A university research group studies how people control a prosthetic hand. It needs an adult-sized right prosthetic robotic hand for its own experiments, worn on test forearms and on a bench arm indoors. The open joints will meet sweat and dust.

The hand must wrap round objects of uneven shape, pinch with thumb and index finger, hold a key and point. The group's sensors fill the forearm, so everything that moves the hand must be inside the hand. A grip must hold when the power fails, and one person must be able to release it with a hand tool. A digit that is forced open while it grips should give way and work again afterwards.

The forearm socket is fixed. It takes a stub 22 mm in diameter and 18 mm long. Its latch needs a groove 20 mm in diameter, from 3 to 6 mm from the stub's end. A key 4 mm wide enters the end by 2 mm. Power and serial data come through a four-pin M8 connector, coding A, with the male side on the hand.

The maker is a small precision machine shop. It has no spark erosion and no moulding tools.

| Target or limit | Value |
|---|---|
| Hands a year | 20 |
| Mass, with the forearm stub | 690 g |
| Length, socket face to longest fingertip | at most 230 mm |
| Width over palm and thumb root, thumb across the palm | at most 110 mm |
| Thickness of the palm | at most 60 mm |
| Load held in the closed hand | 3.6 kg |
| Pinch, thumb to index finger | at least 6 N |
| Closing the free hand fully | at most 1.5 s |
| Knock on the pad of the open index finger | 50 N |
| Supply | 12 V, at most 16 W |

---

**What the fingers and wrist must bear**

The payload weighs 35 N. In the worst grip it hangs on two fingertips, 17.7 N each. A 6 N pinch acts about 70 mm from the index knuckle, so that joint needs 0.42 N m plus the force of any return spring. The 50 N knock acts 69 mm from the knuckle and 177 mm from the wrist joint: 3.5 N m and 8.8 N m. With the palm up, I allow 70 N on the palm for weight and grip together.

**Eleven joints, five motors**

Each digit needs two joints to wrap, and the thumb must also swing across the palm. A gearmotor strong enough for a knuckle weighs 26 g. Eleven would take 286 g, or 41% of the allowed mass. Five take 125 g: one each for thumb, index and middle flexion, one for ring and little finger together, and one for thumb rotation.

A rigid linkage could drive both joints of a digit from one motor. Its fixed ratio loses: when the first link meets an object, the tip stops too. A tendon keeps pulling the outer joint round, so I use tendons, with springs to open the digits.

The palm is packed in layers. Three 13 mm motors stand side by side at 16 mm pitch, their capstans lie on the palm side and the shared screw drive lies behind. From the capstan housing to the back of the screw's motor is 43 mm, which leaves room for covers.

**A finger that wraps but pinches straight**

The tendon goes once round a pulley at each joint, so its lever stays constant. The radii are 6 mm at the knuckle and 2.4 mm at the outer joint, and full closing takes (6 + 2.4) × π/2 = 13.2 mm of tendon. Their ratio is 0.40. The pad's levers about the two joints have a ratio of 0.50 on the index finger and 0.41 on the thumb, so a pinch keeps the index finger's outer joint on its stop. The thumb has too little margin: a contact 0.6 mm nearer the joint lets it bend, so its outer link must become longer.

Steel rope would fatigue on pulleys this small. I take braided UHMWPE cord of 0.7 mm, which breaks at 950 N; its spliced eyes hold 630 N.

The knock levers the index link on its stop, about 8 mm from the pin, and puts 3460/8 = 430 N on the joint. Two bronze bushes, each 1.25 mm long on a 2.5 mm dowel, bear about 70 MPa. A ball bearing of that size would dent.

**Holding without power, and giving way**

Two pads carrying the payload put 17.66 × 38.6/2.4 = 284 N into a long finger's tendon. After 16% sheath friction, that is 0.95 N m at a 4 mm capstan. The gearhead's peak is 0.45 N m, so it cannot be the brake.

A self-locking screw for every digit would hold, but I estimate 87 g for a screw drive against 53 g for a capstan drive. Thumb, index and middle finger therefore get capstans with roller clutches, which wedge under the tendon's pull and are freed by the motor.

The clutch would dent at an estimated 1.4 N m. Each capstan therefore sits on its shaft by a slip clamp set to 1.2 N m, above the payload and below the damage. That is 300 N at the drum and about 360 N in the finger, well under the eye's 630 N.

**What each axis gets from its motor**

- *Thumb, index and middle flexion:* at the current limit, 0.45 N m less 10% in the gears, on a 4 mm drum behind the sheath, pulls 85 N. That gives 0.51 N m at the knuckle. The pinch needs 0.42 and the springs at most 0.04. A ball bearing and a bronze bush carry the capstan's shaft.
- *Ring and little finger:* an M4 screw of 0.7 mm pitch pulls up to 97 N on both tendons, 0.29 N m at each knuckle. A thrust ball bearing takes the reaction. The thread's slope is 3.6°, so it locks itself with friction above 0.055; greased steel on bronze has about 0.1.
- *Thumb rotation:* the motor gives 0.09 N m after its gears. About 35 g of links at 50 mm need 0.017 N m.

**Two fingers on one slider**

If both tendons were fixed to the slider, one blocked finger would stop the other. Each pulls through a compression spring with 10 N of preload. Closing a free finger needs at most 21/2.4 = 8.8 N, or about 10 N behind the sheath, so the spring hardly gives until its finger is blocked, and then by up to 8 mm. The slider travels 21.7 mm: stroke, spring travel and 0.5 mm for stretch of the cord.

**A thumb motor beside its axis**

A motor in line below the thumb's leaning axis would bring the width to about 110 mm, with nothing left to cover it. I put the 10 mm motor behind the carrier in the same fork and join them by equal 30-tooth gears. A roller clutch takes side loads off the gearhead, and a slip clamp at 1 N m lets the thumb swing aside.

**Pieces for a mill and a lathe**

At 20 hands a year, no moulding or casting tool is justified. Frame, links, knuckle blocks, housings, fork and wrist plate are milled from 7075-T6. All five digits share one first link, so 100 a year are alike; the outer links come in four lengths. Most inside corners suit cutters of 2.5 to 5 mm, and the tendon's way through the link's solid middle is a drilled hole.

Pulleys and guide rollers are turned from stainless steel. Capstans, bushes, slider and clutch wheels are phosphor bronze, to run or slip on steel. Clutch rings and cams are bearing steel, hardened and ground, because the rollers load them along lines. The forearm stub is turned from 7075-T6 and hard-anodised against wear by the latch. The covers are printed in resin with 1.5 mm walls, and ribs lead the palm's load into the drive housing and frame. The rubber faces of palm and outer links are cut from 1.5 mm sheet and glued on; those of the links lie in milled seats and are ground flush.

Motors, ball bearings, dowels, clutch rollers, magnets, screws and the M8 plug are bought.

**Wires stay out of the fingers**

The main board lies behind the palm cover. Each motor has an encoder, and each drive has two magnetic end switches. Tendon force is read from motor current, so no wire crosses a finger joint. The tendons run in PTFE-lined coiled sheaths from the drives to the finger roots.

**Assembly and service**

Digits, capstan drives, screw drive and thumb are built as units and screwed to the frame. Then come tendons, board, wrist and covers. Each tendon ends in a ball that lifts out of its capstan or plunger, so a new one goes in with only a cover off. At the fingertip it ends in a slotted hollow screw. Turning that in pays out 6 mm, to free a locked digit.

**Check against the brief**

- *Volume, 20 a year:* met; no piece needs a mould or spark erosion.
- *Wrapping, pinching, holding a key, pointing:* to be tested; the model has a pose for each. *Drives inside the hand:* met, all five motors sit in palm and thumb root.
- *Mass, 690 g:* missed. I estimate 728 g, 5.5% over, still to be weighed. The stub is of 7075 because brass would add about 32 g. The 38 g of excess, and whatever the tendon releases and the longer thumb link add, must be milled out of frame, housings and fork, once it is worked out what their strength allows. I estimate these at only 130 g together, so that may not be enough; the research group must then decide about the excess before release.
- *Length:* met, about 205 mm. *Width:* met, about 99 mm with the thumb across the palm. *Thickness:* met, about 52 mm.
- *Forearm socket:* nominal sizes met by stub, groove, key slot and plug; the play of stub and key must still be matched to the socket.
- *3.6 kg:* by calculation the capstan drives hold it, 0.95 against 1.2 N m. Grip by friction is to be tested. On bare metal and resin I expect a smooth 66 mm cylinder to slip out at 31 to 44 N, so wide, slippery objects need the palm up. The payload's 35 N lies in that range and could drop on someone, so outer links and palm have rubber faces, about 1.2 and 1.5 mm thick. These must still be tested on that cylinder, with margin. Freeing a clutch takes up to an estimated 0.85 of the load's torque. At 0.95 N m that is more than the motor's 0.45 N m, so a load hung on two fingertips must be set down before they open. Whether that suits the experiments must still be asked of the research group.
- *Pinch:* met by calculation at the current limit, (510 − 39)/70 = 6.7 N with the knuckle spring fully wound, once the thumb has its longer link.
- *Closing time:* not shown yet. The capstans turn 189° at 26 rpm, after up to 24° of lost motion in the clutch, in 1.4 s; the screw takes 1.1 s and thumb rotation, with the same lost motion, 1.3 s. The motors' run-up must still be added and the whole timed.
- *Knock on the open index finger:* met by calculation; the wrist joint should stay shut to about 20 N m against 8.8. The knuckle block tips about its foot, 3.5 mm from its two M2 screws, so each takes 50 × 83/3.5/2 = 590 N. They are of class 10.9 and bear about 1700 N.
- *Supply:* to be measured. The limits of all five motors add up to 1.285 A, or 15.4 W, and the electronics bring that to an estimated 1.35 A, or 16.2 W, which is 0.2 W too much. The controller therefore rests the thumb's rotation motor, which its clutch holds, while the other four stall: 1.35 − 0.065 = 1.285 A, or 15.4 W. The electronics' share is an estimate and only 0.6 W is spare, so if the measured total is above 16 W, the controller must rest another motor.
- *Grip without power:* to be tested. The clutch needs oil with friction above 0.09, and the chosen type has 0.10 to 0.13. The wrong oil would let it slip. As that drops the load, thumb, index and middle fingertip of every hand must each hold half the payload, 17.7 N, unpowered before delivery and after each oiling. Ring and little finger hang on the screw and would hide a slip. The thumb's swing has a fourth such clutch: in the same test the thumb, pushed sideways, must hold until its clamp slips at 1 N m.
- *Release with a hand tool:* to be tested. The fingertip screws pay out 6 mm each, a little under half the closing stroke. On ring and little finger the drive's spring, compressed by up to 8 mm, can take that up; they must then be pushed open against up to 16 N in the tendon.
- *Sweat and dust:* to be tested. The finger joints are greased but have no seals. Sweat corrodes bare 7075 beside bronze and stainless steel, so links, knuckle blocks and all other exposed 7075 must be anodised.
- *Giving way when forced open:* met by calculation for thumb, index and middle finger; missed for the other two. They have only their springs' remaining travel, and then the cord's eye fails at about 39 N on the ring finger's pad and 64 N on the little finger's. Saving two clamps doesn't excuse that: both tendons need a reusable release that slips between the payload's 284 N and the eye's 630 N, at a cost in mass and room still to be worked out.

The model that follows doesn't yet have the lighter frame, housings and fork, the longer thumb link, the anodising, nor the tendon releases of ring and little finger. They and all the tests above must come before any hand goes out.

design.py (build123d, millimetres) builds the pieces and their assembly, and ends with product, the parts list, where each made piece names the folder of its shop programs. Its other words: bodies: what moves as one, the first standing still; joins: how the copies of a body hold; joints: a tree, each at 0 in the pose drawn; stops: copies that meet at the end of a range; couples: gears, screws, belts and cables; springs: their two ends; cables: drawn only; order: each copy with the way it comes from, and how far; show: about six seconds of the product at work; stands: false if it is held, hung or bolted down; mounted: what a wall, door or bench holds; carries: the load of its use; yearly: how many are made in a year; spec: the ratings, loads, sizes and flows of such a product; drives: what moves each axis; tools: tool points with their payload; harnesses: wires and cables with their ends, holds and runs, cut to length. Part 1 of 4:

FILE: design.py
"""A right prosthetic hand: five tendon-driven digits, eleven joints, five motors in the palm."""

import math
from bisect import bisect
from collections import defaultdict, namedtuple
from functools import cache
from itertools import accumulate

from build123d import *


PX, NX, PY, NY, PZ, NZ = (1, 0, 0), (-1, 0, 0), (0, 1, 0), (0, -1, 0), (0, 0, 1), (0, 0, -1)
SIDES = (-1, 1)
PITCH = {1.6: 0.35, 2: 0.4, 2.5: 0.45, 3: 0.5, 4: 0.7, 5: 0.5, 6: 0.75, 8: 0.5}  # M5, M6 and M8 are fine threads
LEAD = 0.3  # lead-in chamfer of seats and shaft ends
CORNER_S, CORNER_M, CORNER_L = 1.3, 1.6, 2.6  # inside corners left by cutters of 2.5, 3 and 5
# kind: drill, flat (flat bottom), ream or bore (H7), or tap; lead: chamfer or countersink at the mouth
Bore = namedtuple("Bore", "at way d depth kind through lead", defaults=("drill", False, 0))


def turned(point, degrees):
    """A point of a plane, turned about the origin."""
    c, s = math.cos(math.radians(degrees)), math.sin(math.radians(degrees))
    return (point[0] * c - point[1] * s, point[0] * s + point[1] * c, *point[2:])


def spot(place, *point):
    """Where a point of a placed piece lies."""
    return tuple((place * Pos(*point)).position)


def way(place, direction):
    """Where a direction of a placed piece points."""
    return tuple(Vector(spot(place, *direction)) - place.position)


def oblong(u0, u1, v0, v1, *radius):
    """The corners of a rectangle."""
    return [(u0, v0, *radius), (u1, v0, *radius), (u1, v1, *radius), (u0, v1, *radius)]


# ---- Standard parts
CAM_BEARING = (4, 8, 3)  # MF84: bore, outside, width
FLANGED_BEARING = (3, 6, 2.5)  # MF63
THRUST_BEARING = (3, 8, 3.5)  # F3-8M
FLANGE_STEP, FLANGE_T = 1.2, 0.6  # a bearing's flange: how much larger than its ring, and how thick
BOND, PRESS = 0.02, 0.04  # play for a retaining compound that can be undone, and interference of a press fit
JOURNAL_D = FLANGED_BEARING[0] - BOND
MAGNET_D, MAGNET_H, MAGNET_SEAT = 3, 2, 3.1
THUMB_MAGNET_D, THUMB_MAGNET_SEAT = 4, 4.1  # these reach through the fork's wall
# The tendon is braided, heat-set UHMWPE cord that breaks at 950 N and bears small pulleys. Each end is a locked Brummel eye with
# 12 of its tail buried, which holds 630 N. It runs in a coiled sheath that is lined with PTFE and bonded into its two seats
TENDON_D, SHEATH_D, TENDON_HOLE, SHEATH_SEAT = 0.7, 1.5, 1.2, 1.6
# Each eye lies sunk in the groove of a ball, which bears and swivels on its seat while the eye's two legs pass the hole
STOP_D, STOP_WIDTH, STOP_ROOT, STOP_GROOVE = 3.4, 2.8, 1.6, 0.8
STOP_SEAT, EYE_HOLE, EYE_LENGTH = STOP_D + 0.1, 2.4, 3.2
ANCHOR_D = 1  # the springs' legs bear on the anchor pins
ROLLER_PIN_D, ROLLER_BORE = 1.5, 1.8  # a coiled pin grips both lugs by its own spring, and the roller clears its free size of 1.73
# A dowel m6 slides through the near lug and all that turns on it, and is pressed into the far lug alone; a drift takes it out again
DOWEL_D = 2.5
DOWEL_SLIP, DOWEL_TIGHT = DOWEL_D + 0.02, DOWEL_D - 0.02
# A slip clamp holds each capstan, and the thumb's carrier, on the shaft of its clutch: slit bronze on ground steel, drawn shut by an M2
# screw on a conical washer. It is set on a torque gauge, below the 1.4 N m that would dent the clutch
CLAMP_D, CLAMP_SLIT, CLAMP_SCREW_Y, CLAMP_WASHER = 5, 1.1, 4, (2.2, 5, 0.45)

# ---- Digits: x along the pins, y toward the back of the hand, z along the link
JOINT_RANGE = 90
LINK_LENGTH, LINK_WIDTH, LINK_PALM, LINK_BACK = 40, 16, -6.5, 8.5
LINK_FLAT, LINK_FLANK_END, LINK_BACK_R = 12, 0.5, 3
LINK_GAP, LINK_BRIDGE = 10.2, (13.2, 22.6)
LINK_STOPS, LUG_R = (1, 36), 5  # the shoulders that stop overextension
TONGUE, TONGUE_SLOT = LINK_GAP - 0.2, 8
# Each joint pin turns in two greased bronze bushes: 18 MPa at the tendon's peak, 71 MPa under a knock of 50 N on the pad
JOINT_BORE, BUSH_D, BUSH_FLANGE = DOWEL_D + 0.03, 4, (4.8, 0.2)
BUSH_LENGTH = (TONGUE - TONGUE_SLOT) / 2 + 0.05  # its end stands proud as the thrust face
SHOULDER_Y = 6.5
ROLLER_D, ROLLER_WIDTH, ROLLER_ROOT, ROLLER_GROOVE, ROLLER_HUB = 4.6, 6.8, 3.2, 1.6, 3.2
ROLLER_Y, ROLLER_Z = -4.2, (9, 29.6)
ROLLER_LENGTH = LINK_GAP - 0.2
TENDON_Y = ROLLER_Y + (ROLLER_ROOT + TENDON_D) / 2
# The tendon goes once round each pulley, so these are its levers at every angle. Their ratio is under that of the pads' levers
# (0.41 to 0.53), so a pinch keeps the outer joint on its stop
KNUCKLE_PULLEY_R, OUTER_PULLEY_R = 6, 2.4
PULLEY_GROOVE = 2 * TENDON_D + 0.05
PULLEY_RIM = PULLEY_GROOVE + 0.6
PULLEY_LENGTH = TONGUE_SLOT - 2 * BUSH_FLANGE[1] - 0.15  # its hubs carry the return springs, and end nearer to the lugs than their wire is thick
Pulley = namedtuple("Pulley", "r flange hub gap")  # gap: to the springs' anchor pin, which keeps a slack tendon in the groove
PULLEYS = {"knuckle": Pulley(KNUCKLE_PULLEY_R, 13.6, 9.4, 0.15), "outer": Pulley(OUTER_PULLEY_R, 9.5, 7.1, 0.2)}
# Degrees: lean of the short leg, splay of the long one, and how far the open joint winds the spring; seat: where the long leg bears.
# A knuckle's pair gives 20 N mm open and 39 shut, an outer joint's 12 and 21; both reach 1230 MPa, 60% of the stainless wire's strength
WIRE_MODULUS = 193000
Coil = namedtuple("Coil", "wire r turns lean splay preload legs seat")
COILS = {"knuckle": Coil(0.55, 5.6, 4, 13, 4, 96, (5.8, 11.8), 10), "outer": Coil(0.45, 4.2, 5, 0, 12, 122, (4.8, 11), 9.2)}
COIL_GAP = 0.01
ANCHOR_REACH = {joint: coil.r + (coil.wire + ANCHOR_D) / 2 for joint, coil in COILS.items()}
SHORT_SEATS = {joint: math.sqrt(((p.flange + ANCHOR_D) / 2 + p.gap) ** 2 - ANCHOR_REACH[joint] ** 2) for joint, p in PULLEYS.items()}
TONGUE_ANCHORS = {joint: turned((ANCHOR_REACH[joint], SHORT_SEATS[joint]), coil.lean) for joint, coil in COILS.items()}
KNUCKLE_ANCHOR = (TONGUE_ANCHORS["knuckle"][0], -TONGUE_ANCHORS["knuckle"][1])
LONG_ANCHORS = {joint: turned((ANCHOR_REACH[joint], coil.seat), -coil.splay) for joint, coil in COILS.items()}
LINK_ANCHORS = [LONG_ANCHORS["knuckle"], (LONG_ANCHORS["outer"][0], LINK_LENGTH - LONG_ANCHORS["outer"][1])]
OUTER_WIDTH, OUTER_PALM, OUTER_BACK, OUTER_BACK_R = 14, -6, 7.6, 3
OUTER_BEND, OUTER_BEND_Z = 13, 16
Outer = namedtuple("Outer", "piece rest tip")  # rest: its lean on the open digit; tip: length of the last phalanx
FINGER, LONG = Outer("Outer link", 17, 26.5), Outer("Long outer link", 20, 30)
LITTLE, THUMB = Outer("Little outer link", 20, 15), Outer("Thumb outer link", 0, 18)
OUTER_KEEL_Y, OUTER_KEEL_Z, OUTER_POCKET_Y, OUTER_POCKET_Z, OUTER_SLIT = -2.2, 7.8, -4.9, 7.8, 1.6
OUTER_SCREW_Y, OUTER_SCREW_Z = -3.8, 10.2  # the side screw's head keeps a rubber sleeve on, where one is worn
OUTER_EYE = (-4, 4.6)  # y and z of the small hole in each cheek
# The tendon ends in a hollow screw, turned from the back of the fingertip and held by low-strength threadlocker. Backing it out
# takes up 3 of slack; screwing it in pays out 6, which frees a locked digit when the power has failed
ADJUSTER_D, ADJUSTER_LENGTH, ADJUSTER_FLOOR, ADJUSTER_SLOT = 5, 6, 1.6, (1.1, 1)
ADJUSTER_SLANT, ADJUSTER_SET, ADJUSTER_THREAD, ADJUSTER_MOUTH = 20, 14, (6.5, 21.5), 29
ADJUSTER_WAY = Rot(-ADJUSTER_SLANT, 0, 0) * Pos(0, -OUTER_PULLEY_R, 0)
TIP_WIDTH, TIP_DEPTH, TIP_Y, TIP_DOME = 13.4, 12.4, 0.2, 7
TIP_SLOT, TIP_SLOT_END, TIP_SLOT_Y, TIP_WEB = 3.6, 1.2, 0.4, 4.6
TIP_PLACE = Pos(0, 0, OUTER_BEND_Z) * Rot(OUTER_BEND, 0, 0)
TIP_FACE_HALF, TIP_FACE_FOOT, TIP_FACE_Y, TIP_FACE_GAP = 4, 1, -4.9, 0.1  # seat of the tip's rubber face, and the glue's room round it
BLOCK_WIDTH, BLOCK_PALM, BLOCK_BACK, BLOCK_TOP, BLOCK_FOOT = 15, -6, 9, -7, -14
BLOCK_EYE = (-2.6, -5.7)  # y and z of the small hole in each cheek
BLOCK_SCREWS = [(side * 4.5, -10.5) for side in SIDES]
BLOCK_INLET, BLOCK_INLET_REACH = 30, 11.4  # the tendon comes in at a slant, tangent to the pulley
INLET = Rot(BLOCK_INLET, 0, 0) * Pos(0, -KNUCKLE_PULLEY_R, -BLOCK_INLET_REACH)

LINK_PINS = [(LINK_WIDTH / 2, 0, 0), (OUTER_WIDTH / 2, 0, LINK_LENGTH)]
LINK_HOLES = [
    *[Bore(at, NX, DOWEL_SLIP, at[0], "ream", True, LEAD) for at in LINK_PINS],
    *[Bore(at, NX, DOWEL_TIGHT, 2 * at[0], "ream", True) for at in LINK_PINS],
    *[Bore((s * LINK_WIDTH / 2, ROLLER_Y, z), (-s, 0, 0), ROLLER_PIN_D, 4, "flat", True) for s in SIDES for z in ROLLER_Z],
    *[Bore((s * LINK_WIDTH / 2, y, z), (-s, 0, 0), ANCHOR_D, 4, "flat", True) for s in SIDES for y, z in LINK_ANCHORS],
    Bore((0, TENDON_Y, LINK_BRIDGE[0]), PZ, 2.5, LINK_BRIDGE[1] - LINK_BRIDGE[0], through=True),  # the tendon's way is drilled, not spark-eroded
]
TONGUE_SEAT = Bore((TONGUE / 2, 0, 0), NX, BUSH_D + BOND, TONGUE, "ream", True)
OUTER_HOLES = [
    TONGUE_SEAT,
    Bore(spot(ADJUSTER_WAY, 0, 0, ADJUSTER_MOUTH), way(ADJUSTER_WAY, NZ), ADJUSTER_D + 0.2, ADJUSTER_MOUTH - ADJUSTER_THREAD[1], "flat"),
    Bore(spot(ADJUSTER_WAY, 0, 0, ADJUSTER_THREAD[1]), way(ADJUSTER_WAY, NZ), ADJUSTER_D, ADJUSTER_THREAD[1] - ADJUSTER_THREAD[0], "tap", True),
    *[Bore((s * TONGUE / 2, *OUTER_EYE), (-s, 0, 0), 1, 1.2, "flat", True) for s in SIDES],
    Bore((TONGUE / 2, OUTER_SCREW_Y, OUTER_SCREW_Z), NX, 1.6, TONGUE / 2, "tap", True),
    Bore((-TONGUE / 2, OUTER_SCREW_Y, OUTER_SCREW_Z), PX, 1.65, TONGUE / 2, "flat"),
]
BLOCK_HOLES = [
    TONGUE_SEAT,
    *[Bore((s * TONGUE / 2, *KNUCKLE_ANCHOR), (-s, 0, 0), ANCHOR_D, 1.6, "flat", True) for s in SIDES],
    *[Bore((s * TONGUE / 2, *BLOCK_EYE), (-s, 0, 0), 1, 1.2, "flat", True) for s in SIDES],
    *[Bore((x, BLOCK_PALM, z), PY, 2, 4, "tap") for x, z in BLOCK_SCREWS],
    Bore(spot(INLET, 0, 0, 0), way(INLET, PZ), SHEATH_SEAT, 3.5),
    Bore(spot(INLET, 0, 0, 0), way(INLET, PZ), TENDON_HOLE, 7.3, through=True),
]

# ---- Where the digits stand
KNUCKLE_Y = 1
KNUCKLES = {"index": (30.5, 135.5, 0), "middle": (8.5, 142, -3.5), "ring": (-15.7, 142, -8), "little": (-37.8, 133.5, -11)}  # x, z, fan
OUTERS = {"index": FINGER, "middle": LONG, "ring": LONG, "little": LITTLE, "thumb": THUMB}
EASED, HALF_SHUT = 5, 32
FLEXED = {"index": 0, "middle": HALF_SHUT, "ring": 0, "little": 0, "thumb": EASED}
SPRING_STATES = {0: "Return spring", EASED: "Return spring eased", HALF_SHUT: "Return spring wound"}
THUMB_LEAN, THUMB_SWING, THUMB_RANGE = 20, 18, 90  # swing 0 is full opposition
FORK = Pos(44.3, -16, 72) * Rot(0, -THUMB_LEAN, 0)
CARRIER = FORK * Rot(0, 0, THUMB_SWING)
THUMB_REACH, THUMB_PIVOT_Z, THUMB_RISE = 20, 20, 14
THUMB_BASE = Pos(0, -THUMB_REACH, THUMB_PIVOT_Z) * Rot(90 - THUMB_RISE, 0, 0) * Rot(0, 0, 180)
ROOTS = {name: Pos(x, KNUCKLE_Y, z) * Rot(0, fan, 0) for name, (x, z, fan) in KNUCKLES.items()} | {"thumb": CARRIER * THUMB_BASE}

# ---- Limit boards
LIMIT_T, LIMIT_HOLE = 1.2, 1.8
LIMIT_SIZE, LIMIT_SENSORS, LIMIT_SCREWS = (15.4, 11.4), [(s * 5, -3) for s in SIDES], [(s * 5.5, 3.4) for s in SIDES]
LIMIT_PADS, PAD_PITCH = (0, 3.4), 1.4
STROKE = (KNUCKLE_PULLEY_R + OUTER_PULLEY_R) * math.radians(JOINT_RANGE)  # of tendon, from the open digit to both joints closed
PLUNGER_TRAVEL, SENSOR_LEAD = 8, 1.5
SLIDER_TRAVEL = round(STROKE + PLUNGER_TRAVEL + 0.5, 1)  # the stroke, the give of the springs and the cord's stretch: the plungers bottom in a full fist too
# Each Hall switch has 8 mT or more at its end of the travel, and needs 6.8 at most; the encoder counts on from the switch's edge.
TRAVEL_SIZE, TRAVEL_SENSORS, TRAVEL_SCREWS = (31, 8), [(s * (SLIDER_TRAVEL / 2 + SENSOR_LEAD), -1.2) for s in SIDES], [(s * 4.9, 1.8) for s in SIDES]
TRAVEL_PADS = (0, 2)

# ---- Gearmotors: diameter, lengths of head, motor and encoder, pilot, screw circle, shaft, its flat, length and round part
Motor = namedtuple("Motor", "d head motor encoder pilot screws shaft flat reach plain")
FLEXION_MOTOR = Motor(13, 26, 19, 5, 5, 9.5, 3, 1.1, 11, 4.4)
SHARED_MOTOR = Motor(13, 19, 31, 5, 5, 9.5, 3, 1.1, 11, 4.4)
THUMB_MOTOR = Motor(10, 19, 16, 4, 4, 7.5, 2, 0.7, 6.7, 3.4)
PILOT_H, MOTOR_THREAD = 1, 3.6
MODULE, BACKLASH = 0.4, 0.04
TEETH, THUMB_TEETH = 37, 30
CENTRES, THUMB_CENTRES = MODULE * TEETH, MODULE * THUMB_TEETH

# ---- Capstan drives: the origin is the middle motor's face, z toward the fingers
DRIVES = Pos(0, 2.5, 58)
DRIVE_X = {"middle": -16, "index": 0, "thumb": 16}
HOUSING_HALF, HOUSING_FRONT, HOUSING_BACK, HOUSING_POST_Y = 23.8, -CENTRES - 7.8, 7.3, -4.5
PLATE_T, HOUSING_TOP, SADDLE_D = 4, 15.6, 13.4
HOUSING_EAR_X, HOUSING_EAR_Y, HOUSING_EAR_Z = 30, (-2.5, 0.5), 8
HOUSING_SCREWS = [(s * 27, 11) for s in SIDES]
CAPSTAN_Z, CAPSTAN_SLOT_Y = (3.8, 13.1), -7.5
CAPSTAN_R, CAPSTAN_D, CAPSTAN_BOSS, CAPSTAN_DRUM = 4, 14, 0.3, (5.4, 6.7)
CAPSTAN_TOP, CAM_SHOULDER_Z = CAPSTAN_Z[1] - 0.2, CAPSTAN_Z[0] - CAM_BEARING[2]
CAPSTAN_TURN, CAPSTAN_WRAP = math.degrees(STROKE / CAPSTAN_R), 100  # wrap: from the ball to the outlet, on the open digit
CAPSTAN_TENDON_Z = sum(CAPSTAN_DRUM) / 2
# The tendon's ball lies in a keyhole that faces the palm cover when the digit is open, and lifts out through a notch of the clamp.
CAPSTAN_EYE, CAPSTAN_STOP_Z, KEYHOLE = (0, -5), CAPSTAN_TENDON_Z - STOP_WIDTH / 2, 2
# The clamp slips at 1.2 N m, which is 300 N at the drum, 360 N behind the sheath and 22 N on the middle pad; the payload asks 0.95 N m.
# A harder knock only opens the digit onto its stops, and the magnet, which slips with the drum, homes it again.
CLAMP_Z, CLAMP_SEAT_X, CLAMP_NOTCH = (7.7, CAPSTAN_TOP), 3, (4, -3.25)  # notch: width, and y of its end
NECK_SLIT_Z = CLAMP_Z[0] + 0.4
CLAMP_SCREW_Z, CLAMP_SEAT_Y = sum(CLAMP_Z) / 2, CLAMP_SCREW_Y - CLAMP_WASHER[1] / 2 - 0.1
OUTLET_SLANT, OUTLET_REACH = 13, 11.5  # the sheath leaves tangent to the drum, between two motors
CAPSTAN_OPEN, CAPSTAN_OVERRUN = 90 - OUTLET_SLANT - CAPSTAN_WRAP, 5  # so far past open, the clamp's nose meets the housing
NOSE_LEAN = math.radians(CAPSTAN_OPEN + CAPSTAN_OVERRUN)
NOSE_Y = (CENTRES + CAPSTAN_SLOT_Y - CLAMP_SLIT / 2 * math.sin(NOSE_LEAN)) / math.cos(NOSE_LEAN)
CLAMP_NOSE = [(0, 6), (CLAMP_SEAT_X, 6), (CLAMP_SEAT_X, 6.8), (1.2, NOSE_Y), (0, NOSE_Y)]
CAPSTAN_MAGNET = turned((0, 4.9), CAPSTAN_TURN / 2 - CAPSTAN_OPEN)  # neighbours have opposite poles up
CAM_BUSH_D, CAM_BUSH_LENGTH, CAM_BUSH_FLANGE = 5.5, 2.1, (6.5, 0.3)  # bronze, so that no steel ring shunts the magnet's field
OUTLET = Pos(0, -CENTRES, CAPSTAN_TENDON_Z) * Rot(0, 0, -OUTLET_SLANT) * Pos(CAPSTAN_R, 0, 0)
SHAFT_BUSH_LENGTH, SHAFT_BUSH_FLANGE = 2.8, (6, 0.3)  # carries the pinion's side load into the housing
RING_BORE, RING_D, RING_Z = 11, 13.5, (-PLATE_T, 0.6)
CLUTCH_ROLLER_D, CAM_Z = 2.5, (-3.5, 0.5)
# With a film of traction oil (friction 0.10 to 0.13, no EP additives) the wedge locks, which takes 0.09,
# and the dogs free it with 0.85 of the load's torque at most, after a run-up through their lost motion.
CLUTCH_SPREAD, CLUTCH_WEDGE = 35, 10
CLUTCH_ROLLER = turned((0, (RING_BORE - CLUTCH_ROLLER_D) / 2), -CLUTCH_SPREAD)
CAM_OFFSET = CLUTCH_ROLLER[0] / math.tan(math.radians(CLUTCH_SPREAD - CLUTCH_WEDGE)) - CLUTCH_ROLLER[1]
CAM_R = math.hypot(CLUTCH_ROLLER[0], CLUTCH_ROLLER[1] + CAM_OFFSET) - CLUTCH_ROLLER_D / 2
CAM_D, DOG_SLOT, DOG_D = 7, 7.6, RING_BORE - 0.3
CLUTCH_LOST = 12  # degrees that the wheel turns before it carries the cam's key; its dogs reach the rollers after 2
KEY_Z, KEY_END, KEY_WAIST, KEY_ROOT = -4.7, (2.8, 1.5), 1.9, 0.4
KEY_POCKET_Y, KEY_POCKET_Z = turned(KEY_END, CLUTCH_LOST)[1], KEY_Z - 0.1
CAM_STUB_D, CAM_COLLAR_D, CAM_FOOT, CAM_TOP = 2.96, 4.8, -9.4, HOUSING_TOP - 0.2
CAM_JOURNAL_D, CAPSTAN_BORE = CAM_BEARING[0] - BOND, CAM_BEARING[0]
CLIP_GROOVE, CLIP_Z = 2.3, (-8.2, -7.5)  # DIN 6799
CLUTCH_SPRING_COILS, CLUTCH_SPRING_FREE = 6, 3.2
CLUTCH_SPRING = (1.2, 0.15, 2 * CLUTCH_ROLLER[0] - CLUTCH_ROLLER_D)  # outside, wire, fitted length
# A guide fills the room between cam, ring and each pair of rollers; its groove keeps the spring on the rollers' centre line.
SPRING_GUIDE_FOOT, SPRING_GUIDE_R, SPRING_GUIDE_GROOVE = CAM_R - CAM_OFFSET + 0.08, RING_BORE / 2 - 0.08, CLUTCH_SPRING[0] + 0.1
SPRING_GUIDE_FLANK = [(0.7, SPRING_GUIDE_FOOT), (0.7, 4.2, CORNER_M), (1.5, 5.6)]
GEAR_Z, HUB_D, HUB_END = (-7.4, -4.4), 8, -11
HUB_SET_Z = -8.9
DOG_Z = (CAM_Z[0] - 0.1, CAM_Z[1] - 0.2)
CAPSTAN_LIMIT = Pos(0, -CENTRES + 1.5, HOUSING_TOP)
PINION_HOLES = [Bore((-HUB_D / 2, 0, HUB_SET_Z), PX, 2.5, 3.2, "tap", True)]
KEY_LEAD = Bore((0, 0, KEY_POCKET_Z), NZ, FLEXION_MOTOR.shaft, 1, "ream", True, KEY_ROOT)
CAPSTAN_HOLES = [Bore((*CAPSTAN_EYE, CLAMP_Z[0]), NZ, STOP_SEAT, CLAMP_Z[0] - CAPSTAN_STOP_Z, "flat")]
CLAMP_HOLES = [
    Bore((0, 0, CAPSTAN_TOP), NZ, CLAMP_D + BOND, CAPSTAN_TOP - CLAMP_Z[0], "ream", True),
    Bore((*CAPSTAN_MAGNET, CAPSTAN_TOP), NZ, MAGNET_SEAT, MAGNET_H, "flat"),
    Bore((CLAMP_SEAT_X, CLAMP_SCREW_Y, CLAMP_SCREW_Z), NX, 2.2, CLAMP_SEAT_X, "flat", True),
    Bore((CLAMP_SEAT_X, CLAMP_SCREW_Y, CLAMP_SCREW_Z), NX, 2, CLAMP_SEAT_X + 6.4, "tap", True),
]


def motor_seat(x):
    """Pilot and sunk screws of a 13 mm gearhead in a motor plate."""
    screws = [(x + s * FLEXION_MOTOR.screws / 2, 0, -PLATE_T) for s in SIDES]
    return [
        Bore((x, 0, -PLATE_T), PZ, FLEXION_MOTOR.pilot, PLATE_T, "ream", True),
        *[Bore(at, PZ, 3.2, 1.8, "flat") for at in screws],
        *[Bore(at, PZ, 1.8, PLATE_T, through=True) for at in screws],
    ]


CAM_FLANGE_SEAT = CAM_BEARING[1] + FLANGE_STEP + 0.1
HOUSING_HOLES = [Bore((x, HOUSING_EAR_Y[1], z), NY, 2.7, 3, through=True) for x, z in HOUSING_SCREWS]
for unit_x in DRIVE_X.values():
    HOUSING_HOLES += [
        *motor_seat(unit_x),
        Bore((unit_x, -CENTRES, -PLATE_T), PZ, RING_D, RING_Z[1] - RING_Z[0], "bore", lead=LEAD),
        Bore((unit_x, -CENTRES, RING_Z[1]), PZ, CAM_BEARING[1] + BOND, CAPSTAN_Z[0] - RING_Z[1], "ream", True),
        Bore((unit_x, -CENTRES, RING_Z[1]), PZ, CAM_BUSH_D + BOND, HOUSING_TOP - RING_Z[1], "ream", True),
        Bore((unit_x, -CENTRES, RING_Z[1]), PZ, CAM_FLANGE_SEAT, CAM_SHOULDER_Z + FLANGE_T - RING_Z[1], "flat"),
        Bore((unit_x, -CENTRES, HOUSING_TOP), NZ, CAM_BUSH_FLANGE[0] + 0.1, HOUSING_TOP - CAPSTAN_Z[1] - CAM_BUSH_LENGTH, "flat"),
        *[Bore(spot(Pos(unit_x, 0, 0) * OUTLET, 0, OUTLET_REACH + 0.2, 0), way(OUTLET, NY), *size) for size in ((SHEATH_SEAT, 2.2), (TENDON_HOLE, 3.8, "drill", True))],
        *[Bore(spot(CAPSTAN_LIMIT, unit_x + x, y, 0), NZ, 1.6, HOUSING_TOP - CAPSTAN_Z[1], "tap", True) for x, y in LIMIT_SCREWS],
    ]

# ---- Thumb fork: x outward, y toward the back of the hand, z along the rotation axis
FORK_IN, FORK_OUT, FORK_FRONT, FORK_BACK, FORK_HEIGHT = -10, 9.5, -8, 20, 43
FORK_WINDOW_X, FORK_WINDOW_Z, FORK_SEAT_Y, FORK_SIDE_Y = (-8, 7.5), (7, 34), 8, 5
FORK_NOTCH_Y, FORK_NOTCH_Z = 11, 15.5
FORK_PLAN = [(FORK_IN, FORK_FRONT, 2), (4, FORK_FRONT, 6), (FORK_OUT, -1.5, 3), (FORK_OUT, FORK_BACK, 2), (FORK_IN, FORK_BACK, 2)]
FORK_SIDE = [(FORK_FRONT, 0), (FORK_BACK, 0), (FORK_BACK, 21, 12), (14, 38, 1), (8, 39, 3), (4.5, FORK_HEIGHT), (-4.5, FORK_HEIGHT), (FORK_FRONT, 39)]
EAR_X, EAR_Z, EAR_SIZE, EAR_T = -13.2, (11, 35.4), 6.4, 3
GEAR_POCKET_D, GEAR_POCKET, GEAR_COVER_T = (14.4, 13.6), 4.3, 2.4  # round the wheel and round the pinion
THUMB_LOCK_Z, THUMB_RING_FLANGE = 8, 14.2  # a roller clutch like the capstans' keeps side loads off the gearhead
GEAR_BUSH_D, GEAR_BUSH_LENGTH, GEAR_BUSH_FLANGE = 3.5, 1.4, (4.3, 0.3)  # carries the pinion's side load into the fork
PIVOT_BUSH_D, PIVOT_BUSH_LENGTH, PIVOT_BUSH_FLANGE = 6, 1.9, (6.6, 0.6)  # greased; takes a knock on the thumb from the pivot into the fork
GEAR_COVER_BLEND, GEAR_COVER_RECESS = 1.5, Bore((0, 0, GEAR_COVER_T), NZ, 6.6, 1.7, "flat")
GEAR_COVER_SCREWS = [(-s * 6.7, THUMB_CENTRES / 2) for s in SIDES]
GEAR_COVER_HOLES = [Bore((x, y, 0), PZ, 2.2, GEAR_COVER_T, "drill", True, sink) for (x, y), sink in zip(GEAR_COVER_SCREWS, (0, 1.15))]
FORK_PORT = (4, 13, 20, 26.6, -2.5)  # the sheath's way out: y, y, z, z and floor x
FORK_RELIEF, FORK_RELIEF_Z = (-3.8, 3.8, THUMB_CENTRES, FORK_BACK), 26  # takes the thin edge off the motor's bore
THUMB_LIMIT = Location(Plane((FORK_IN, 2.1, 23.3), x_dir=PZ, z_dir=NX))
FORK_HOLES = [
    Bore((0, 0, GEAR_POCKET), PZ, RING_D, FORK_WINDOW_Z[0] + 1 - GEAR_POCKET, "bore"),
    Bore((0, 0, FORK_WINDOW_Z[0] + 1), PZ, PIVOT_BUSH_D + BOND, FORK_HEIGHT - FORK_WINDOW_Z[0] - 1, "ream", True),
    Bore((0, THUMB_CENTRES, GEAR_POCKET), PZ, GEAR_BUSH_D + BOND, 2, "ream", True),
    Bore((0, THUMB_CENTRES, FORK_HEIGHT), NZ, THUMB_MOTOR.d + 0.2, FORK_HEIGHT - FORK_WINDOW_Z[0], "flat"),
    Bore((0, THUMB_CENTRES, FORK_WINDOW_Z[0]), NZ, THUMB_MOTOR.pilot + 0.05, PILOT_H + 0.1, "flat"),
    *[Bore((s * THUMB_MOTOR.screws / 2, THUMB_CENTRES, GEAR_POCKET), PZ, 3.2, 1.3, "flat") for s in SIDES],
    *[Bore((s * THUMB_MOTOR.screws / 2, THUMB_CENTRES, GEAR_POCKET), PZ, 1.8, 3, through=True) for s in SIDES],
    *[Bore((x, y, 0), PZ, 2, 4.4, "tap") for x, y in GEAR_COVER_SCREWS],
    *[Bore((EAR_X, FORK_SEAT_Y - EAR_T, z), PY, 2.7, EAR_T, through=True) for z in EAR_Z],
    *[Bore(spot(THUMB_LIMIT, x, y, 0), PX, 1.6, 2, "tap", True) for x, y in LIMIT_SCREWS],
    Bore((FORK_OUT, 14, 22), NX, 4, 7, "flat", True),
    *[Bore((FORK_OUT, y, z), NX, 2, 2.4, "flat") for y, z in ((7.6, 23), (8.2, 18.3), (17.8, 18.3), (17.4, 12.5))],
]
CARRIER_Z, CARRIER_HALF, CARRIER_R = (12.1, 33.7), 5, 3
CARRIER_NOTCH, CARRIER_NOTCH_Y, CARRIER_TENDON_Z = (21, 25.6), -3, 23.3
# A jaw, cut free in the carrier's foot, is its slip clamp. It slips at 1 N m, which is 13 N across the pad and 3340 MPa under the
# clutch's rollers; a harder push swings the thumb aside, and the carrier's magnets home it again
JAW_X, JAW_SEAT_X, JAW_Y, JAW_Z, JAW_SCREW_Z = 0.2, 4, -6.8, 16.6, 14.4
JAW_KERF = [(JAW_Y, 10), (JAW_Y, JAW_Z), (CARRIER_HALF + 1, JAW_Z), (CARRIER_HALF + 1, JAW_Z + CLAMP_SLIT)]
JAW_KERF += [(JAW_Y - CLAMP_SLIT, JAW_Z + CLAMP_SLIT, CLAMP_SLIT / 2), (JAW_Y - CLAMP_SLIT, 10)]
JAW_SEAT = oblong(JAW_Y, -CLAMP_SEAT_Y, 10, JAW_Z)
SLIP_BUSH_Z, THUMB_CAM_TOP = (CARRIER_Z[0], CARRIER_NOTCH[0]), CARRIER_NOTCH[0] - THUMB_LOCK_Z
CARRIER_SET_Z, CARRIER_MAGNET_Z = 30.3, [spot(THUMB_LIMIT, x, y, 0)[2] for x, y in LIMIT_SENSORS]
CARRIER_INLET_RISE, CARRIER_SLIT_Y = 9, (-14, -7.5)  # the tendon comes in tangent to the pulley
CARRIER_INLET = Pos(0, CARRIER_NOTCH_Y, CARRIER_TENDON_Z) * Rot(90 - CARRIER_INLET_RISE, 0, 0)
CARRIER_HOLES = [
    TONGUE_SEAT._replace(at=(TONGUE / 2, -THUMB_REACH, THUMB_PIVOT_Z)),
    *[Bore(spot(THUMB_BASE, -s * TONGUE / 2, *KNUCKLE_ANCHOR), (-s, 0, 0), ANCHOR_D, 1.6, "flat", True) for s in SIDES],
    Bore((0, 0, CARRIER_Z[0]), PZ, CLAMP_D + BOND, CARRIER_NOTCH[0] + 1 - CARRIER_Z[0], "ream", True, LEAD),
    Bore((0, 0, CARRIER_NOTCH[1]), PZ, FLANGED_BEARING[0], CARRIER_Z[1] - CARRIER_NOTCH[1], "ream", True),
    Bore((TONGUE / 2, 0, CARRIER_SET_Z), NX, 2, 4, "tap", True),
    Bore((JAW_SEAT_X, -CLAMP_SCREW_Y, JAW_SCREW_Z), NX, 2.2, JAW_SEAT_X - JAW_X - CLAMP_SLIT, "flat", True),
    Bore((JAW_SEAT_X, -CLAMP_SCREW_Y, JAW_SCREW_Z), NX, 2, JAW_SEAT_X + TONGUE / 2, "tap", True),
    Bore((0, CARRIER_HALF, CARRIER_MAGNET_Z[0]), NY, THUMB_MAGNET_SEAT, MAGNET_H, "flat"),
    Bore((-TONGUE / 2, 0, CARRIER_MAGNET_Z[1]), PX, THUMB_MAGNET_SEAT, MAGNET_H, "flat"),
    Bore(spot(CARRIER_INLET, 0, 0, -0.2), way(CARRIER_INLET, PZ), SHEATH_SEAT, 2.7),
    Bore(spot(CARRIER_INLET, 0, 0, 0), way(CARRIER_INLET, PZ), TENDON_HOLE, 5.5, through=True),
]
THUMB_GEAR_Z, THUMB_COLLAR_D, THUMB_PIVOT_FOOT = [THUMB_LOCK_Z + z for z in GEAR_Z], 3.8, 27
THUMB_COLLAR_Z = FORK_HEIGHT + PIVOT_BUSH_FLANGE[1]

# ---- Screw drive of ring and little finger: the origin is on the screw, level with the motor's face
SHARED = Pos(-CENTRES / 2, 16.5, 44)
SCREW_D, SCREW_ROOM, SCREW_WALL, SCREW_THREAD = 4, 57, 3.5, 31
SCREW_SHOULDERS = (-PLATE_T + FLANGED_BEARING[2], SCREW_ROOM - THRUST_BEARING[2])
SCREW_TOP = SCREW_ROOM + SCREW_WALL + 0.9
THRUST_RELIEF, THRUST_RELIEF_Y = (-3.8, 3.8, SCREW_ROOM - 4.2, SCREW_ROOM), -4.3
GUIDE_D, GUIDE_AT = 2, (2.8, 4.5)
SHARED_FOOT_Y, SHARED_BED_Y, SHARED_BED_X = -16.5, (-5.9, -3.6), (-10.5, 7.8)
SHARED_PLATE = [(-10.5, SHARED_FOOT_Y), (22.3, SHARED_FOOT_Y), (22.3, 7, 7), (-4, 7, 4), (-10.5, 1, 4)]
SHARED_WALL = [(-10.5, SHARED_BED_Y[0]), (7.8, SHARED_BED_Y[0]), (7.8, 7, 4), (-4, 7, 4), (-10.5, 1, 4)]
SHARED_SCREW_X = (-5, 7.4, 19.8)
SHELF_X, SHELF_Z = -19, 16.5
SLIDER_LENGTH, SLIDER_TOP, SLIDER_NUT = 30.4, SCREW_ROOM - 4.2, 6
SLIDER_FOOT = SLIDER_TOP - SLIDER_LENGTH
SLIDER_PLAN = [(-10.4, -3.2, 0.5), (8, -3.2, 2), (8, 2.6, 2), (4.6, 6.6, 2), (1, 6.6, 2), (-10.4, 1.9, 0.5)]
SLIDER_SPRING_X, SLIDER_MAGNET_Z = {"little": -5.1, "ring": 5.1}, SLIDER_TOP - 3
# 10 N of preload shuts a free finger without giving; a blocked finger lets the other go on for 8 of its stroke of 13, up to 16 N and 1160 MPa.
SLIDER_SPRING = (4.4, 0.55, 23.6)  # outside, wire, fitted length
SLIDER_SPRING_COILS, SLIDER_SPRING_FREE = 21, 36.5
SLIDER_SPRING_TOP, PLUNGER_H = SLIDER_TOP - 1.5, 3.6
PLUNGER_STEM, PLUNGER_BORE, PLUNGER_CUP, PLUNGER_THROAT = 2.8, 1.7, 2.2, 3.1  # the stem bottoms before the spring is solid
PLUNGER_Z = SLIDER_SPRING_TOP - SLIDER_SPRING[2] - PLUNGER_H
PLUNGER_PIN_X = 3.15  # the pin holds the plunger by its rim, and lets the flat of the tendon's ball pass
TRAVEL_BOARD = Location(Plane((-15, SHARED_BED_Y[1], SLIDER_MAGNET_Z - SLIDER_TRAVEL / 2), x_dir=NZ, z_dir=PY))
SLIDER_HOLES = [
    Bore((0, 0, SLIDER_FOOT), PZ, 4.3, SLIDER_LENGTH - SLIDER_NUT, "flat"),
    Bore((0, 0, SLIDER_TOP), NZ, SCREW_D, SLIDER_NUT, "tap", True),
    Bore((*GUIDE_AT, SLIDER_FOOT), PZ, 2.5, 10, "flat"),
    Bore((*GUIDE_AT, SLIDER_TOP), NZ, GUIDE_D + 0.15, SLIDER_LENGTH - 10, through=True),
    Bore((SLIDER_PLAN[0][0], -0.4, SLIDER_MAGNET_Z), PX, MAGNET_SEAT, MAGNET_H, "flat"),
    *[Bore((s * PLUNGER_PIN_X, SLIDER_PLAN[0][1], PLUNGER_Z - ANCHOR_D / 2), PY, ANCHOR_D, 10, through=True) for s in SIDES],
]
SHARED_HOLES = [
    *motor_seat(CENTRES),
    Bore((0, 0, -PLATE_T), PZ, FLANGED_BEARING[1] + BOND, PLATE_T + SCREW_ROOM + SCREW_WALL, "ream", True),
    Bore((0, 0, -PLATE_T), PZ, FLANGED_BEARING[1] + FLANGE_STEP + 0.1, FLANGE_T, "flat"),
    Bore((*GUIDE_AT, -PLATE_T), PZ, GUIDE_D + 0.05, PLATE_T, through=True),
    Bore((*GUIDE_AT, SCREW_ROOM + SCREW_WALL), NZ, GUIDE_D + 0.05, SCREW_WALL, through=True),
    *[Bore((x, SHARED_FOOT_Y, -PLATE_T / 2), PY, 2, 5, "tap") for x in SHARED_SCREW_X],
    *[Bore(spot(TRAVEL_BOARD, x, y, 0), NY, 1.6, 2.5, "tap", True) for x, y in TRAVEL_SCREWS],
]
for spring_x in SLIDER_SPRING_X.values():
    SLIDER_HOLES += [
        Bore((spring_x, 0, SLIDER_FOOT), PZ, SLIDER_SPRING[0] + 0.2, SLIDER_SPRING_TOP - SLIDER_FOOT, "flat"),
        Bore((spring_x, 0, SLIDER_TOP), NZ, TENDON_HOLE, 1.5, through=True),
    ]
    SHARED_HOLES += [
        Bore((spring_x, 0, SCREW_ROOM + SCREW_WALL), NZ, SHEATH_SEAT, 2),
        Bore((spring_x, 0, SCREW_ROOM + SCREW_WALL), NZ, TENDON_HOLE, SCREW_WALL, through=True),
    ]

# ---- Wrist
WRIST_D, WRIST_Z, WRIST_FLAT, WRIST_CHAMFER = 50, (20, 28), -15.5, 0.8
WRIST_RECESS_X, WRIST_RECESS_Y, WRIST_RECESS_DEPTH, WRIST_HOLE = 13, 17, 3.5, 10
ADAPTER_D, ADAPTER_T, STUB_D, STUB_BORE, SPIGOT_H = 41, 2, 22, 18, 1.5
STUB_GROOVE_D, STUB_GROOVE_Z = 20, (3, 6)  # for the latch of the forearm socket
STUB_KEY, STUB_KEY_DEPTH = 4, 2  # a slot in one wall for the forearm's key, so the hand goes on one way only
SOCKET_SEAT_Z, SOCKET_WEB, SOCKET_RECESS, SOCKET_THREAD, SOCKET_FLAT = 9.5, 2, 14, 8, 3.3  # M8 panel plug, clocked by its flat
ADAPTER_SCREWS = [turned((17, 0), angle) for angle in (45, 135, 225, 315)]
# The frame stands on two feet, each with a heel under the back cover: two M4 and two M3 screws close a joint 19 deep,
# which stays shut to 20 N m (the knock on a pad gives 8.8), and two dowels locate it
Foot = namedtuple("Foot", "x y d hole sink")
FRAME_FEET = [Foot(s * 15, -4, 4, 4.5, 7.5) for s in SIDES]
FRAME_HEELS = [Foot(s * 13.2, 7, 3, 3.4, 6) for s in SIDES]
HEEL_X, HEEL_Y, HEEL_H, HEAD_SUNK = (10, 17), 11, 6, 0.3
WRIST_DOWELS, WRIST_DOWEL = [(s * 20.6, -4) for s in SIDES], (8, 3)  # its length, and how far it stands out
ADAPTER_HOLES = [Bore((x, y, WRIST_Z[0] - ADAPTER_T), PZ, 3.4, ADAPTER_T, through=True) for x, y in ADAPTER_SCREWS]
WRIST_HOLES = [
    Bore((0, 0, WRIST_Z[0]), PZ, WRIST_HOLE, 8, through=True),
    *[Bore((x, y, WRIST_Z[0]), PZ, 3, 8, "tap", True) for x, y in ADAPTER_SCREWS],
    *[Bore((foot.x, foot.y, WRIST_Z[0]), PZ, foot.sink, foot.d + HEAD_SUNK, "flat") for foot in FRAME_FEET + FRAME_HEELS],
    *[Bore((foot.x, foot.y, WRIST_Z[0]), PZ, foot.hole, 8, through=True) for foot in FRAME_FEET + FRAME_HEELS],
    *[Bore((x, y, WRIST_Z[0]), PZ, DOWEL_TIGHT, 8, "ream", True) for x, y in WRIST_DOWELS],
]

# ---- Covers: z, left x, right x, depth from the frame, fullness, lean of the left and the right flank, swell of the thumb's ball
COVER_WALL, COVER_GAP = 1.5, 0.4
PALM_ROWS = [
    (28.5, -23.5, 23, 7.5, 3.2, 0, 0, 0),
    (33, -25, 24.5, 11, 3.2, 0, 0, 0),
    (40, -26.5, 26.8, 14.2, 3.4, 0, 0, 0),
    (50, -29, 30, 15.7, 3.7, 0, 0, 0),
    (66, -33, 35, 15.7, 3.7, 0, 0, 1.5),
    (90, -39, 38, 15.7, 3.7, 0, 0, 1.5),
    (107, -42.5, 38, 15.7, 3.6, 0, 0, 0),
    (117, -45, 39.5, 15.2, 3.5, 0, 0, 0),
    (124, -45.5, 41, 12.5, 3.3, 0, 0, 0),
    (131, -45, 41, 8, 3.2, 0, 0, 0),
    (138, -44, 40, 4, 3, 0, 0, 0),
]
BACK_ROWS = [
    (28.5, -23.5, 22.5, 23.5, 3.4, 2, 6, 0),
    (35, -25.3, 24.8, 27.2, 5, 2, 7.5, 0),
    (50, -29, 29.8, 27.2, 5, 3, 10, 0),
    (66, -33, 35, 26.3, 5, 3, 10, 0),
    (90, -39, 40, 26.3, 4.5, 4, 11, 0),
    (104, -42, 39, 25.6, 4.5, 4, 7, 0),
    (117, -45, 40, 20, 5, 2, 2, 0),
    (127, -45.5, 41.3, 15, 6, 0, 0, 0),
    (138, -44, 40, 11, 6, 0, 0, 0),
]
THENAR_X, THENAR_WIDTH = 22, 8
KNUCKLE_LINE = LINK_PALM - 0.4  # the covers end below the closed fingers, which stop on the frame's edge
COVER_SCREWS = [(19.3, 127.5), (-39, 109), (24.6, 45), (-22, 37)]  # the first two also hold the back cover
COVER_BOSS_D, COVER_SINK_D, COVER_HOLE_D = 7, 5, 2.9
PALM_SEATS, BACK_SEAT = (4.3, 4.3, 6.3, 6.3), 6.8
# z, y and right end of the ribs that lead the grip into the drive housing and, by a wall beside the board, into the frame
PALM_RIBS, RIB_T = [(57, -20.3, 40), (72.6, -20.3, 40), (88, -18.5, 20), (108, -15, 40)], 3
BACK_RIB_Y, BACK_RIB_Z, BACK_RIB_GAP = 2, (-3.2, -0.5), 0.2  # a saddle on the screw drive's plate holds the back cover off the gears
PALM_WALL = (14.6, 19, 106, 126)  # x, x, z and z
SIDE_SCREW_Y, SIDE_SCREW_Z, SIDE_SCREW_X = 3.8, 44, (25, 28.3)
PALM_FACE = [(-20.5, 115, 1), (-6, 118, 40), (7.5, 118.5, 1), (9, 72, 60), (14, 50, 1), (-10, 45, 1)]
PALM_FACE_SEAT = [(-21, 115.4, 1), (-6, 118.4, 40), (7.9, 118.9, 1), (9.4, 72, 60), (14.5, 49.7, 1), (-10.3, 44.5, 1)]
PALM_FACE_Y, PALM_FACE_T = -23.4, 1.5  # the rubber stands just proud of the thumb's ball, so that it meets the object first

# ---- Palm frame and main board
FRAME_Y, WEB_Y, BOARD_Y, BOARD_T = (-8, 0), -5, -10, 1.6
FRAME_EAR = (20, SIDE_SCREW_X[0], 41, 47, 7)  # x, x, z, z and height
FRAME_NOTCH = (9, 37)
DRIVE_WINDOW = [(-20.6, 46.4, 3), (18, 46.4, 3), (24.3, 49, 3), (24.3, 79, 3), (-24.3, 79, 3), (-24.3, 49, 3)]
PLUG_WINDOW = [(-34.5, 109.5, 2), (12, 109.5, 2), (12, 121, 2), (-24, 121, 2), (-34.5, 118.3, 2)]
SUPPLY_WINDOW = [(-33.5, 82, 2), (-25, 82, 2), (-21.5, 98, 2), (-24, 106, 2), (-36.5, 104, 2)]
WEB_POCKET = [(-24.3, 72), (24.3, 72), (24.3, 82), (33, 84), (29, 100), (23, 109, 3), (12, 109), (12, 122), (-26, 120), (-33, 112), (-34, 100)]
BOARD_ORIGIN = (-11, 101)
BOARD = Location(Plane((BOARD_ORIGIN[0], BOARD_Y, BOARD_ORIGIN[1]), x_dir=PX, z_dir=NY))
BOARD_OUTLINE = [(-22.5, -21, 1.5), (25, -21, 1.5), (25, 21.5, 1.5), (-24, 21.5, 1.5), (-24, -12, 1.5)]
BOARD_SCREWS, BOARD_HOLE, BOARD_BOSS_D = [(-9.5, -17.5), (21.5, -17.5), (21.5, 4), (-8, 4)], 2.2, 4.6
Plug = namedtuple("Plug", "ref at")  # a socket of the main board, with its x, y and angle
PLUG_ROW = [Plug(f"J{2 + k}", (-20 + 6.6 * k, 14, 270)) for k in range(7)]  # on the back, in the frame's window
SUPPLY_PLUG, SWITCH_PLUG = Plug("J1", (-18.5, -9.6, 270)), PLUG_ROW[0]
MOTOR_PLUGS = dict(zip(("middle", "shared", "index", "thumb", "rotation"), PLUG_ROW[2:]))
LIMIT_PLUGS = {name: Plug(f"J{9 + k}", (-2.3 + 8.3 * k, -17.4, 0)) for k, name in enumerate(DRIVE_X)}
LIMIT_PLUGS |= {"shared": PLUG_ROW[1], "rotation": Plug("J12", (21.4, -7, 90))}
SWITCH = Location(Plane((-40.4, -4, 100), x_dir=PY, z_dir=way(Rot(0, -12, 0), NX)))
SWITCH_D, SWITCH_LENGTH, SWITCH_BEZEL = 6, 10, (7.6, 1.4)

FRAME_HOLES = [
    *[Bore((foot.x, foot.y, WRIST_Z[1]), PZ, foot.d, 7.4, "tap") for foot in FRAME_FEET],
    *[Bore((heel.x, heel.y, WRIST_Z[1]), PZ, heel.d, HEEL_H, "tap", True) for heel in FRAME_HEELS],
    *[Bore((x, y, WRIST_Z[1]), PZ, DOWEL_SLIP, WRIST_DOWEL[1] + 0.5, "ream", lead=LEAD) for x, y in WRIST_DOWELS],
    *[Bore((x, FRAME_Y[0], z), PY, 2.5, 8, "tap", True) for x, z in COVER_SCREWS[:2]],
    *[Bore((x, FRAME_Y[0], z), PY, 2.5, 4.6, "tap") for x, z in COVER_SCREWS[2:]],
    *[Bore(spot(ROOTS[name], x, FRAME_Y[0] - KNUCKLE_Y, z), PY, 2.2, 3, "drill", True, 1.15) for name in KNUCKLES for x, z in BLOCK_SCREWS],
    *[Bore(spot(FORK, EAR_X, FORK_SEAT_Y, z), PY, 2.5, depth, "tap", True) for z, depth in zip(EAR_Z, (8, 3))],
    *[Bore((x, FRAME_Y[0], spot(DRIVES, x, 0, z)[2]), PY, 2.5, 8, "tap", True) for x, z in HOUSING_SCREWS],
    *[Bore(spot(SHARED, x, SHARED_FOOT_Y + FRAME_Y[0], -PLATE_T / 2), PY, 2.2, 8, through=True) for x in SHARED_SCREW_X],
    *[Bore(spot(BOARD, x, y, 0), PY, 2, 5, "tap", True) for x, y in BOARD_SCREWS],
    Bore((SIDE_SCREW_X[0], SIDE_SCREW_Y, SIDE_SCREW_Z), NX, 3, 5, "tap", True),
    Bore(spot(SWITCH, 0, 0, 0), way(SWITCH, NZ), SWITCH_D, 6, "tap", True),
]


# ======== Features that many pieces share


def outline(corners):
    """A flat face from its corners (u, v) or (u, v, radius)."""
    points, stretches = [Vector(c[0], c[1]) for c in corners], []
    for k, corner in enumerate(corners):
        here = points[k]
        if len(corner) < 3:
            stretches.append([here])
            continue
        back, on = (points[k - 1] - here).normalized(), (points[(k + 1) % len(points)] - here).normalized()
        half = math.acos(back.dot(on)) / 2
        reach, sag = corner[2] / math.tan(half), corner[2] / math.sin(half) - corner[2]
        stretches.append([here + back * reach, here + (back + on).normalized() * sag, here + on * reach])
    edges = []
    for this, following in zip(stretches, stretches[1:] + stretches[:1]):
        if len(this) == 3:
            edges.append(Edge.make_three_point_arc(*this))
        if (following[0] - this[-1]).length > 1e-6:
            edges.append(Edge.make_line(this[-1], following[0]))
    return Face(Wire(edges))


def prism(corners, axis, start, end, mode=Mode.ADD, place=Location()):
    """Extrudes an outline along x (drawn in y, z), y (drawn in x, z) or z (drawn in x, y)."""
    plane, along = {"x": (Plane.YZ, PX), "y": (Plane.XZ, PY), "z": (Plane.XY, PZ)}[axis]
    sketch = place * Pos(Vector(along) * min(start, end)) * plane.location * outline(corners)
    extrude(sketch, abs(end - start), dir=way(place, along), mode=mode)


def lathe(profile, mode=Mode.ADD):
    """Revolves a profile of (diameter, z) about z."""
    revolve(Plane.XZ * outline([(d / 2, z) for d, z in profile]), Axis.Z, mode=mode)


def rod(at, direction, d, length, mode=Mode.ADD):
    add(Solid.make_cylinder(d / 2, length, Plane(at, z_dir=direction)), mode=mode)


def tap_drill(hole):
    """Diameter and full depth of the hole that is drilled for a thread."""
    return round(hole.d - PITCH[hole.d], 2), hole.depth + (0 if hole.through else 3 * PITCH[hole.d])


def ream_drill(hole):
    """Diameter and full depth of the hole that is drilled for a reamer."""
    return round(hole.d - 0.2, 1), hole.depth + 1


def drill(holes):
    """Cuts the holes of a table, with their lead-ins and drill points."""
    for hole in holes:
        r = hole.d / 2
        profile = [(0, 0), *([(r + hole.lead, 0), (r, hole.lead)] if hole.lead else [(r, 0)]), (r, hole.depth)]
        d, depth = hole.d, hole.depth
        pointed = hole.kind in ("drill", "tap", "ream") and not hole.through
        if pointed and hole.kind != "drill":
            d, depth = tap_drill(hole) if hole.kind == "tap" else ream_drill(hole)
        if depth > hole.depth:
            profile += [(d / 2, hole.depth), (d / 2, depth)]
        profile.append((0, depth + 0.3 * d * pointed))
        revolve(Plane(hole.at, z_dir=hole.way).location * (Plane.XZ * outline(profile)), Axis(hole.at, hole.way), mode=Mode.SUBTRACT)


def gear_teeth(teeth, z0, z1):
    """A spur gear with 20 degree involute teeth, one of them on +x."""
    pitch_r = MODULE * teeth / 2
    base_r, root_r, tip_r = pitch_r * math.cos(math.radians(20)), pitch_r - 1.25 * MODULE, pitch_r + MODULE

    def half_angle(r):
        roll = [math.tan(a) - a for a in (math.radians(20), math.acos(min(base_r / r, 1)))]
        return math.degrees((math.pi * MODULE / 2 - BACKLASH) / (2 * pitch_r) + roll[0] - roll[1])

    edges, step = [], 360 / teeth
    for k in range(teeth):
        rise, fall = ([turned((r, 0), k * step + s * half_angle(r)) for r in (root_r, pitch_r, tip_r)] for s in SIDES)
        following = turned((root_r, 0), (k + 1) * step - half_angle(root_r))
        edges += [Edge.make_three_point_arc(*rise), Edge.make_line(rise[2], fall[2])]
        edges += [Edge.make_three_point_arc(*fall[::-1]), Edge.make_line(fall[0], following)]
    extrude(Pos(0, 0, z0) * Face(Wire(edges)), z1 - z0, dir=PZ)


def superellipse(angle, fullness):
    c, s = math.cos(angle), math.sin(angle)
    return math.copysign(abs(c) ** (2 / fullness), c), math.copysign(abs(s) ** (2 / fullness), s)


def evenly(points, count):
    """Points at even steps along a fine polyline."""
    run = [0, *accumulate((b - a).length for a, b in zip(points, points[1:]))]
    inner = [(bisect(run, s) - 1, s) for s in (run[-1] * k / count for k in range(1, count))]
    return [points[0], *(points[i] + (points[i + 1] - points[i]) * ((s - run[i]) / (run[i + 1] - run[i])) for i, s in inner), points[-1]]


# ======== Digits


@cache
def make_first_link():
    half, (low, high) = LINK_WIDTH / 2, LINK_STOPS
    with BuildPart() as link:
        with BuildSketch(Plane.XY.offset(-LUG_R)) as section:
            with BuildLine():
                side = Polyline((0, LINK_BACK), (half, LINK_BACK), (half, LINK_FLANK_END))
                TangentArc(side @ 1, (LINK_FLAT / 2, LINK_PALM), tangent=(0, -1))
                Line((LINK_FLAT / 2, LINK_PALM), (0, LINK_PALM))
                mirror(about=Plane.YZ)
            make_face()
            fillet(section.vertices().group_by(Axis.Y)[-1], LINK_BACK_R)
        extrude(amount=LINK_LENGTH + 2 * LUG_R)
        top, behind = LINK_LENGTH + LUG_R, LINK_BACK + 1
        lower_lug = [(LINK_PALM, -LUG_R, LUG_R), (LUG_R, -LUG_R, 4.6), (LUG_R, low, CORNER_S), (behind, low)]
        upper_lug = [(behind, high), (LUG_R, high, CORNER_S), (LUG_R, top, LUG_R), (-3.5, top, 4.5), (LINK_PALM, high - 1)]
        prism(lower_lug + upper_lug, "x", -LINK_WIDTH, LINK_WIDTH, Mode.INTERSECT)
        for z0, z1 in ((-2 * LUG_R, LINK_BRIDGE[0]), (LINK_BRIDGE[1], top + LUG_R)):
            prism(oblong(-LINK_GAP / 2, LINK_GAP / 2, z0, z1, CORNER_M), "y", LINK_PALM, LINK_BACK, Mode.SUBTRACT)
        for s in SIDES:  # the upper lugs are flush with the outer link
            prism(oblong(LINK_PALM, LINK_BACK, high, top + 1), "x", s * OUTER_WIDTH / 2, s * LINK_WIDTH, Mode.SUBTRACT)
        drill(LINK_HOLES)
    return link.part


def fingertip(length):
    """The last phalanx: a full section that grows rounder and ends in a dome."""
    shaft, depth, sections = length - TIP_DOME, OUTER_BACK - OUTER_PALM, []
    count = round(shaft / 1.5)
    stations = [(shaft * k / count, 1) for k in range(count)]
    stations += [(shaft + TIP_DOME * math.sin(math.radians(a)), math.cos(math.radians(a)) ** 0.85) for a in range(0, 85, 12)]
    for z, size in stations:
        t = min(z / shaft, 1) ** 2
        width, thick = OUTER_WIDTH - 0.2 + (TIP_WIDTH - OUTER_WIDTH) * t, depth + 0.4 + (TIP_DEPTH - depth) * t
        middle = (OUTER_BACK + OUTER_PALM) / 2 * (1 - t) + TIP_Y * t
        fine = [superellipse(k * math.pi / 200 + math.pi / 2, 3.8 - 1.4 * z / length) for k in range(401)]
        points = evenly([Vector(u * size * width / 2, middle + v * size * thick / 2, z) for u, v in fine], 20)
        sections.append(Wire([Edge.make_spline(points[:-1], periodic=True, parameters=list(range(21)))]))
    return Solid.make_loft(sections)


def outer_holes(size):
    anchor = turned(TONGUE_ANCHORS["outer"], -size.rest)
    return OUTER_HOLES + [Bore((s * OUTER_WIDTH / 2, *anchor), (-s, 0, 0), ANCHOR_D, 4.3, "flat", True) for s in SIDES]


def outer_relief(size):
    """What is cut from each side: the tongue runs on as a keel, which dips into the first link's window."""
    round_lug = [(-8, -9), turned((SHOULDER_Y + 0.5, -6), -size.rest), turned((5.6, 3, 3), -size.rest), (1.2, OUTER_KEEL_Z, 2)]
    return [*round_lug, (OUTER_KEEL_Y, OUTER_KEEL_Z), (OUTER_KEEL_Y, OUTER_BEND_Z + 1), (-8, OUTER_BEND_Z + 1)]


def tip_slot(size):
    root = [(TIP_SLOT_Y + s * TIP_SLOT_END / 2, size.tip / 2, TIP_SLOT_END / 2) for s in SIDES]
    return root + [(TIP_SLOT_Y - s * TIP_SLOT / 2, size.tip + 0.5) for s in SIDES]


def tip_face(size, gap=0):
    """The plan of the tip's rubber face, or without a gap that of its seat."""
    return oblong(gap - TIP_FACE_HALF, TIP_FACE_HALF - gap, TIP_FACE_FOOT + gap, size.tip - TIP_DOME + 2 - gap, CORNER_M)
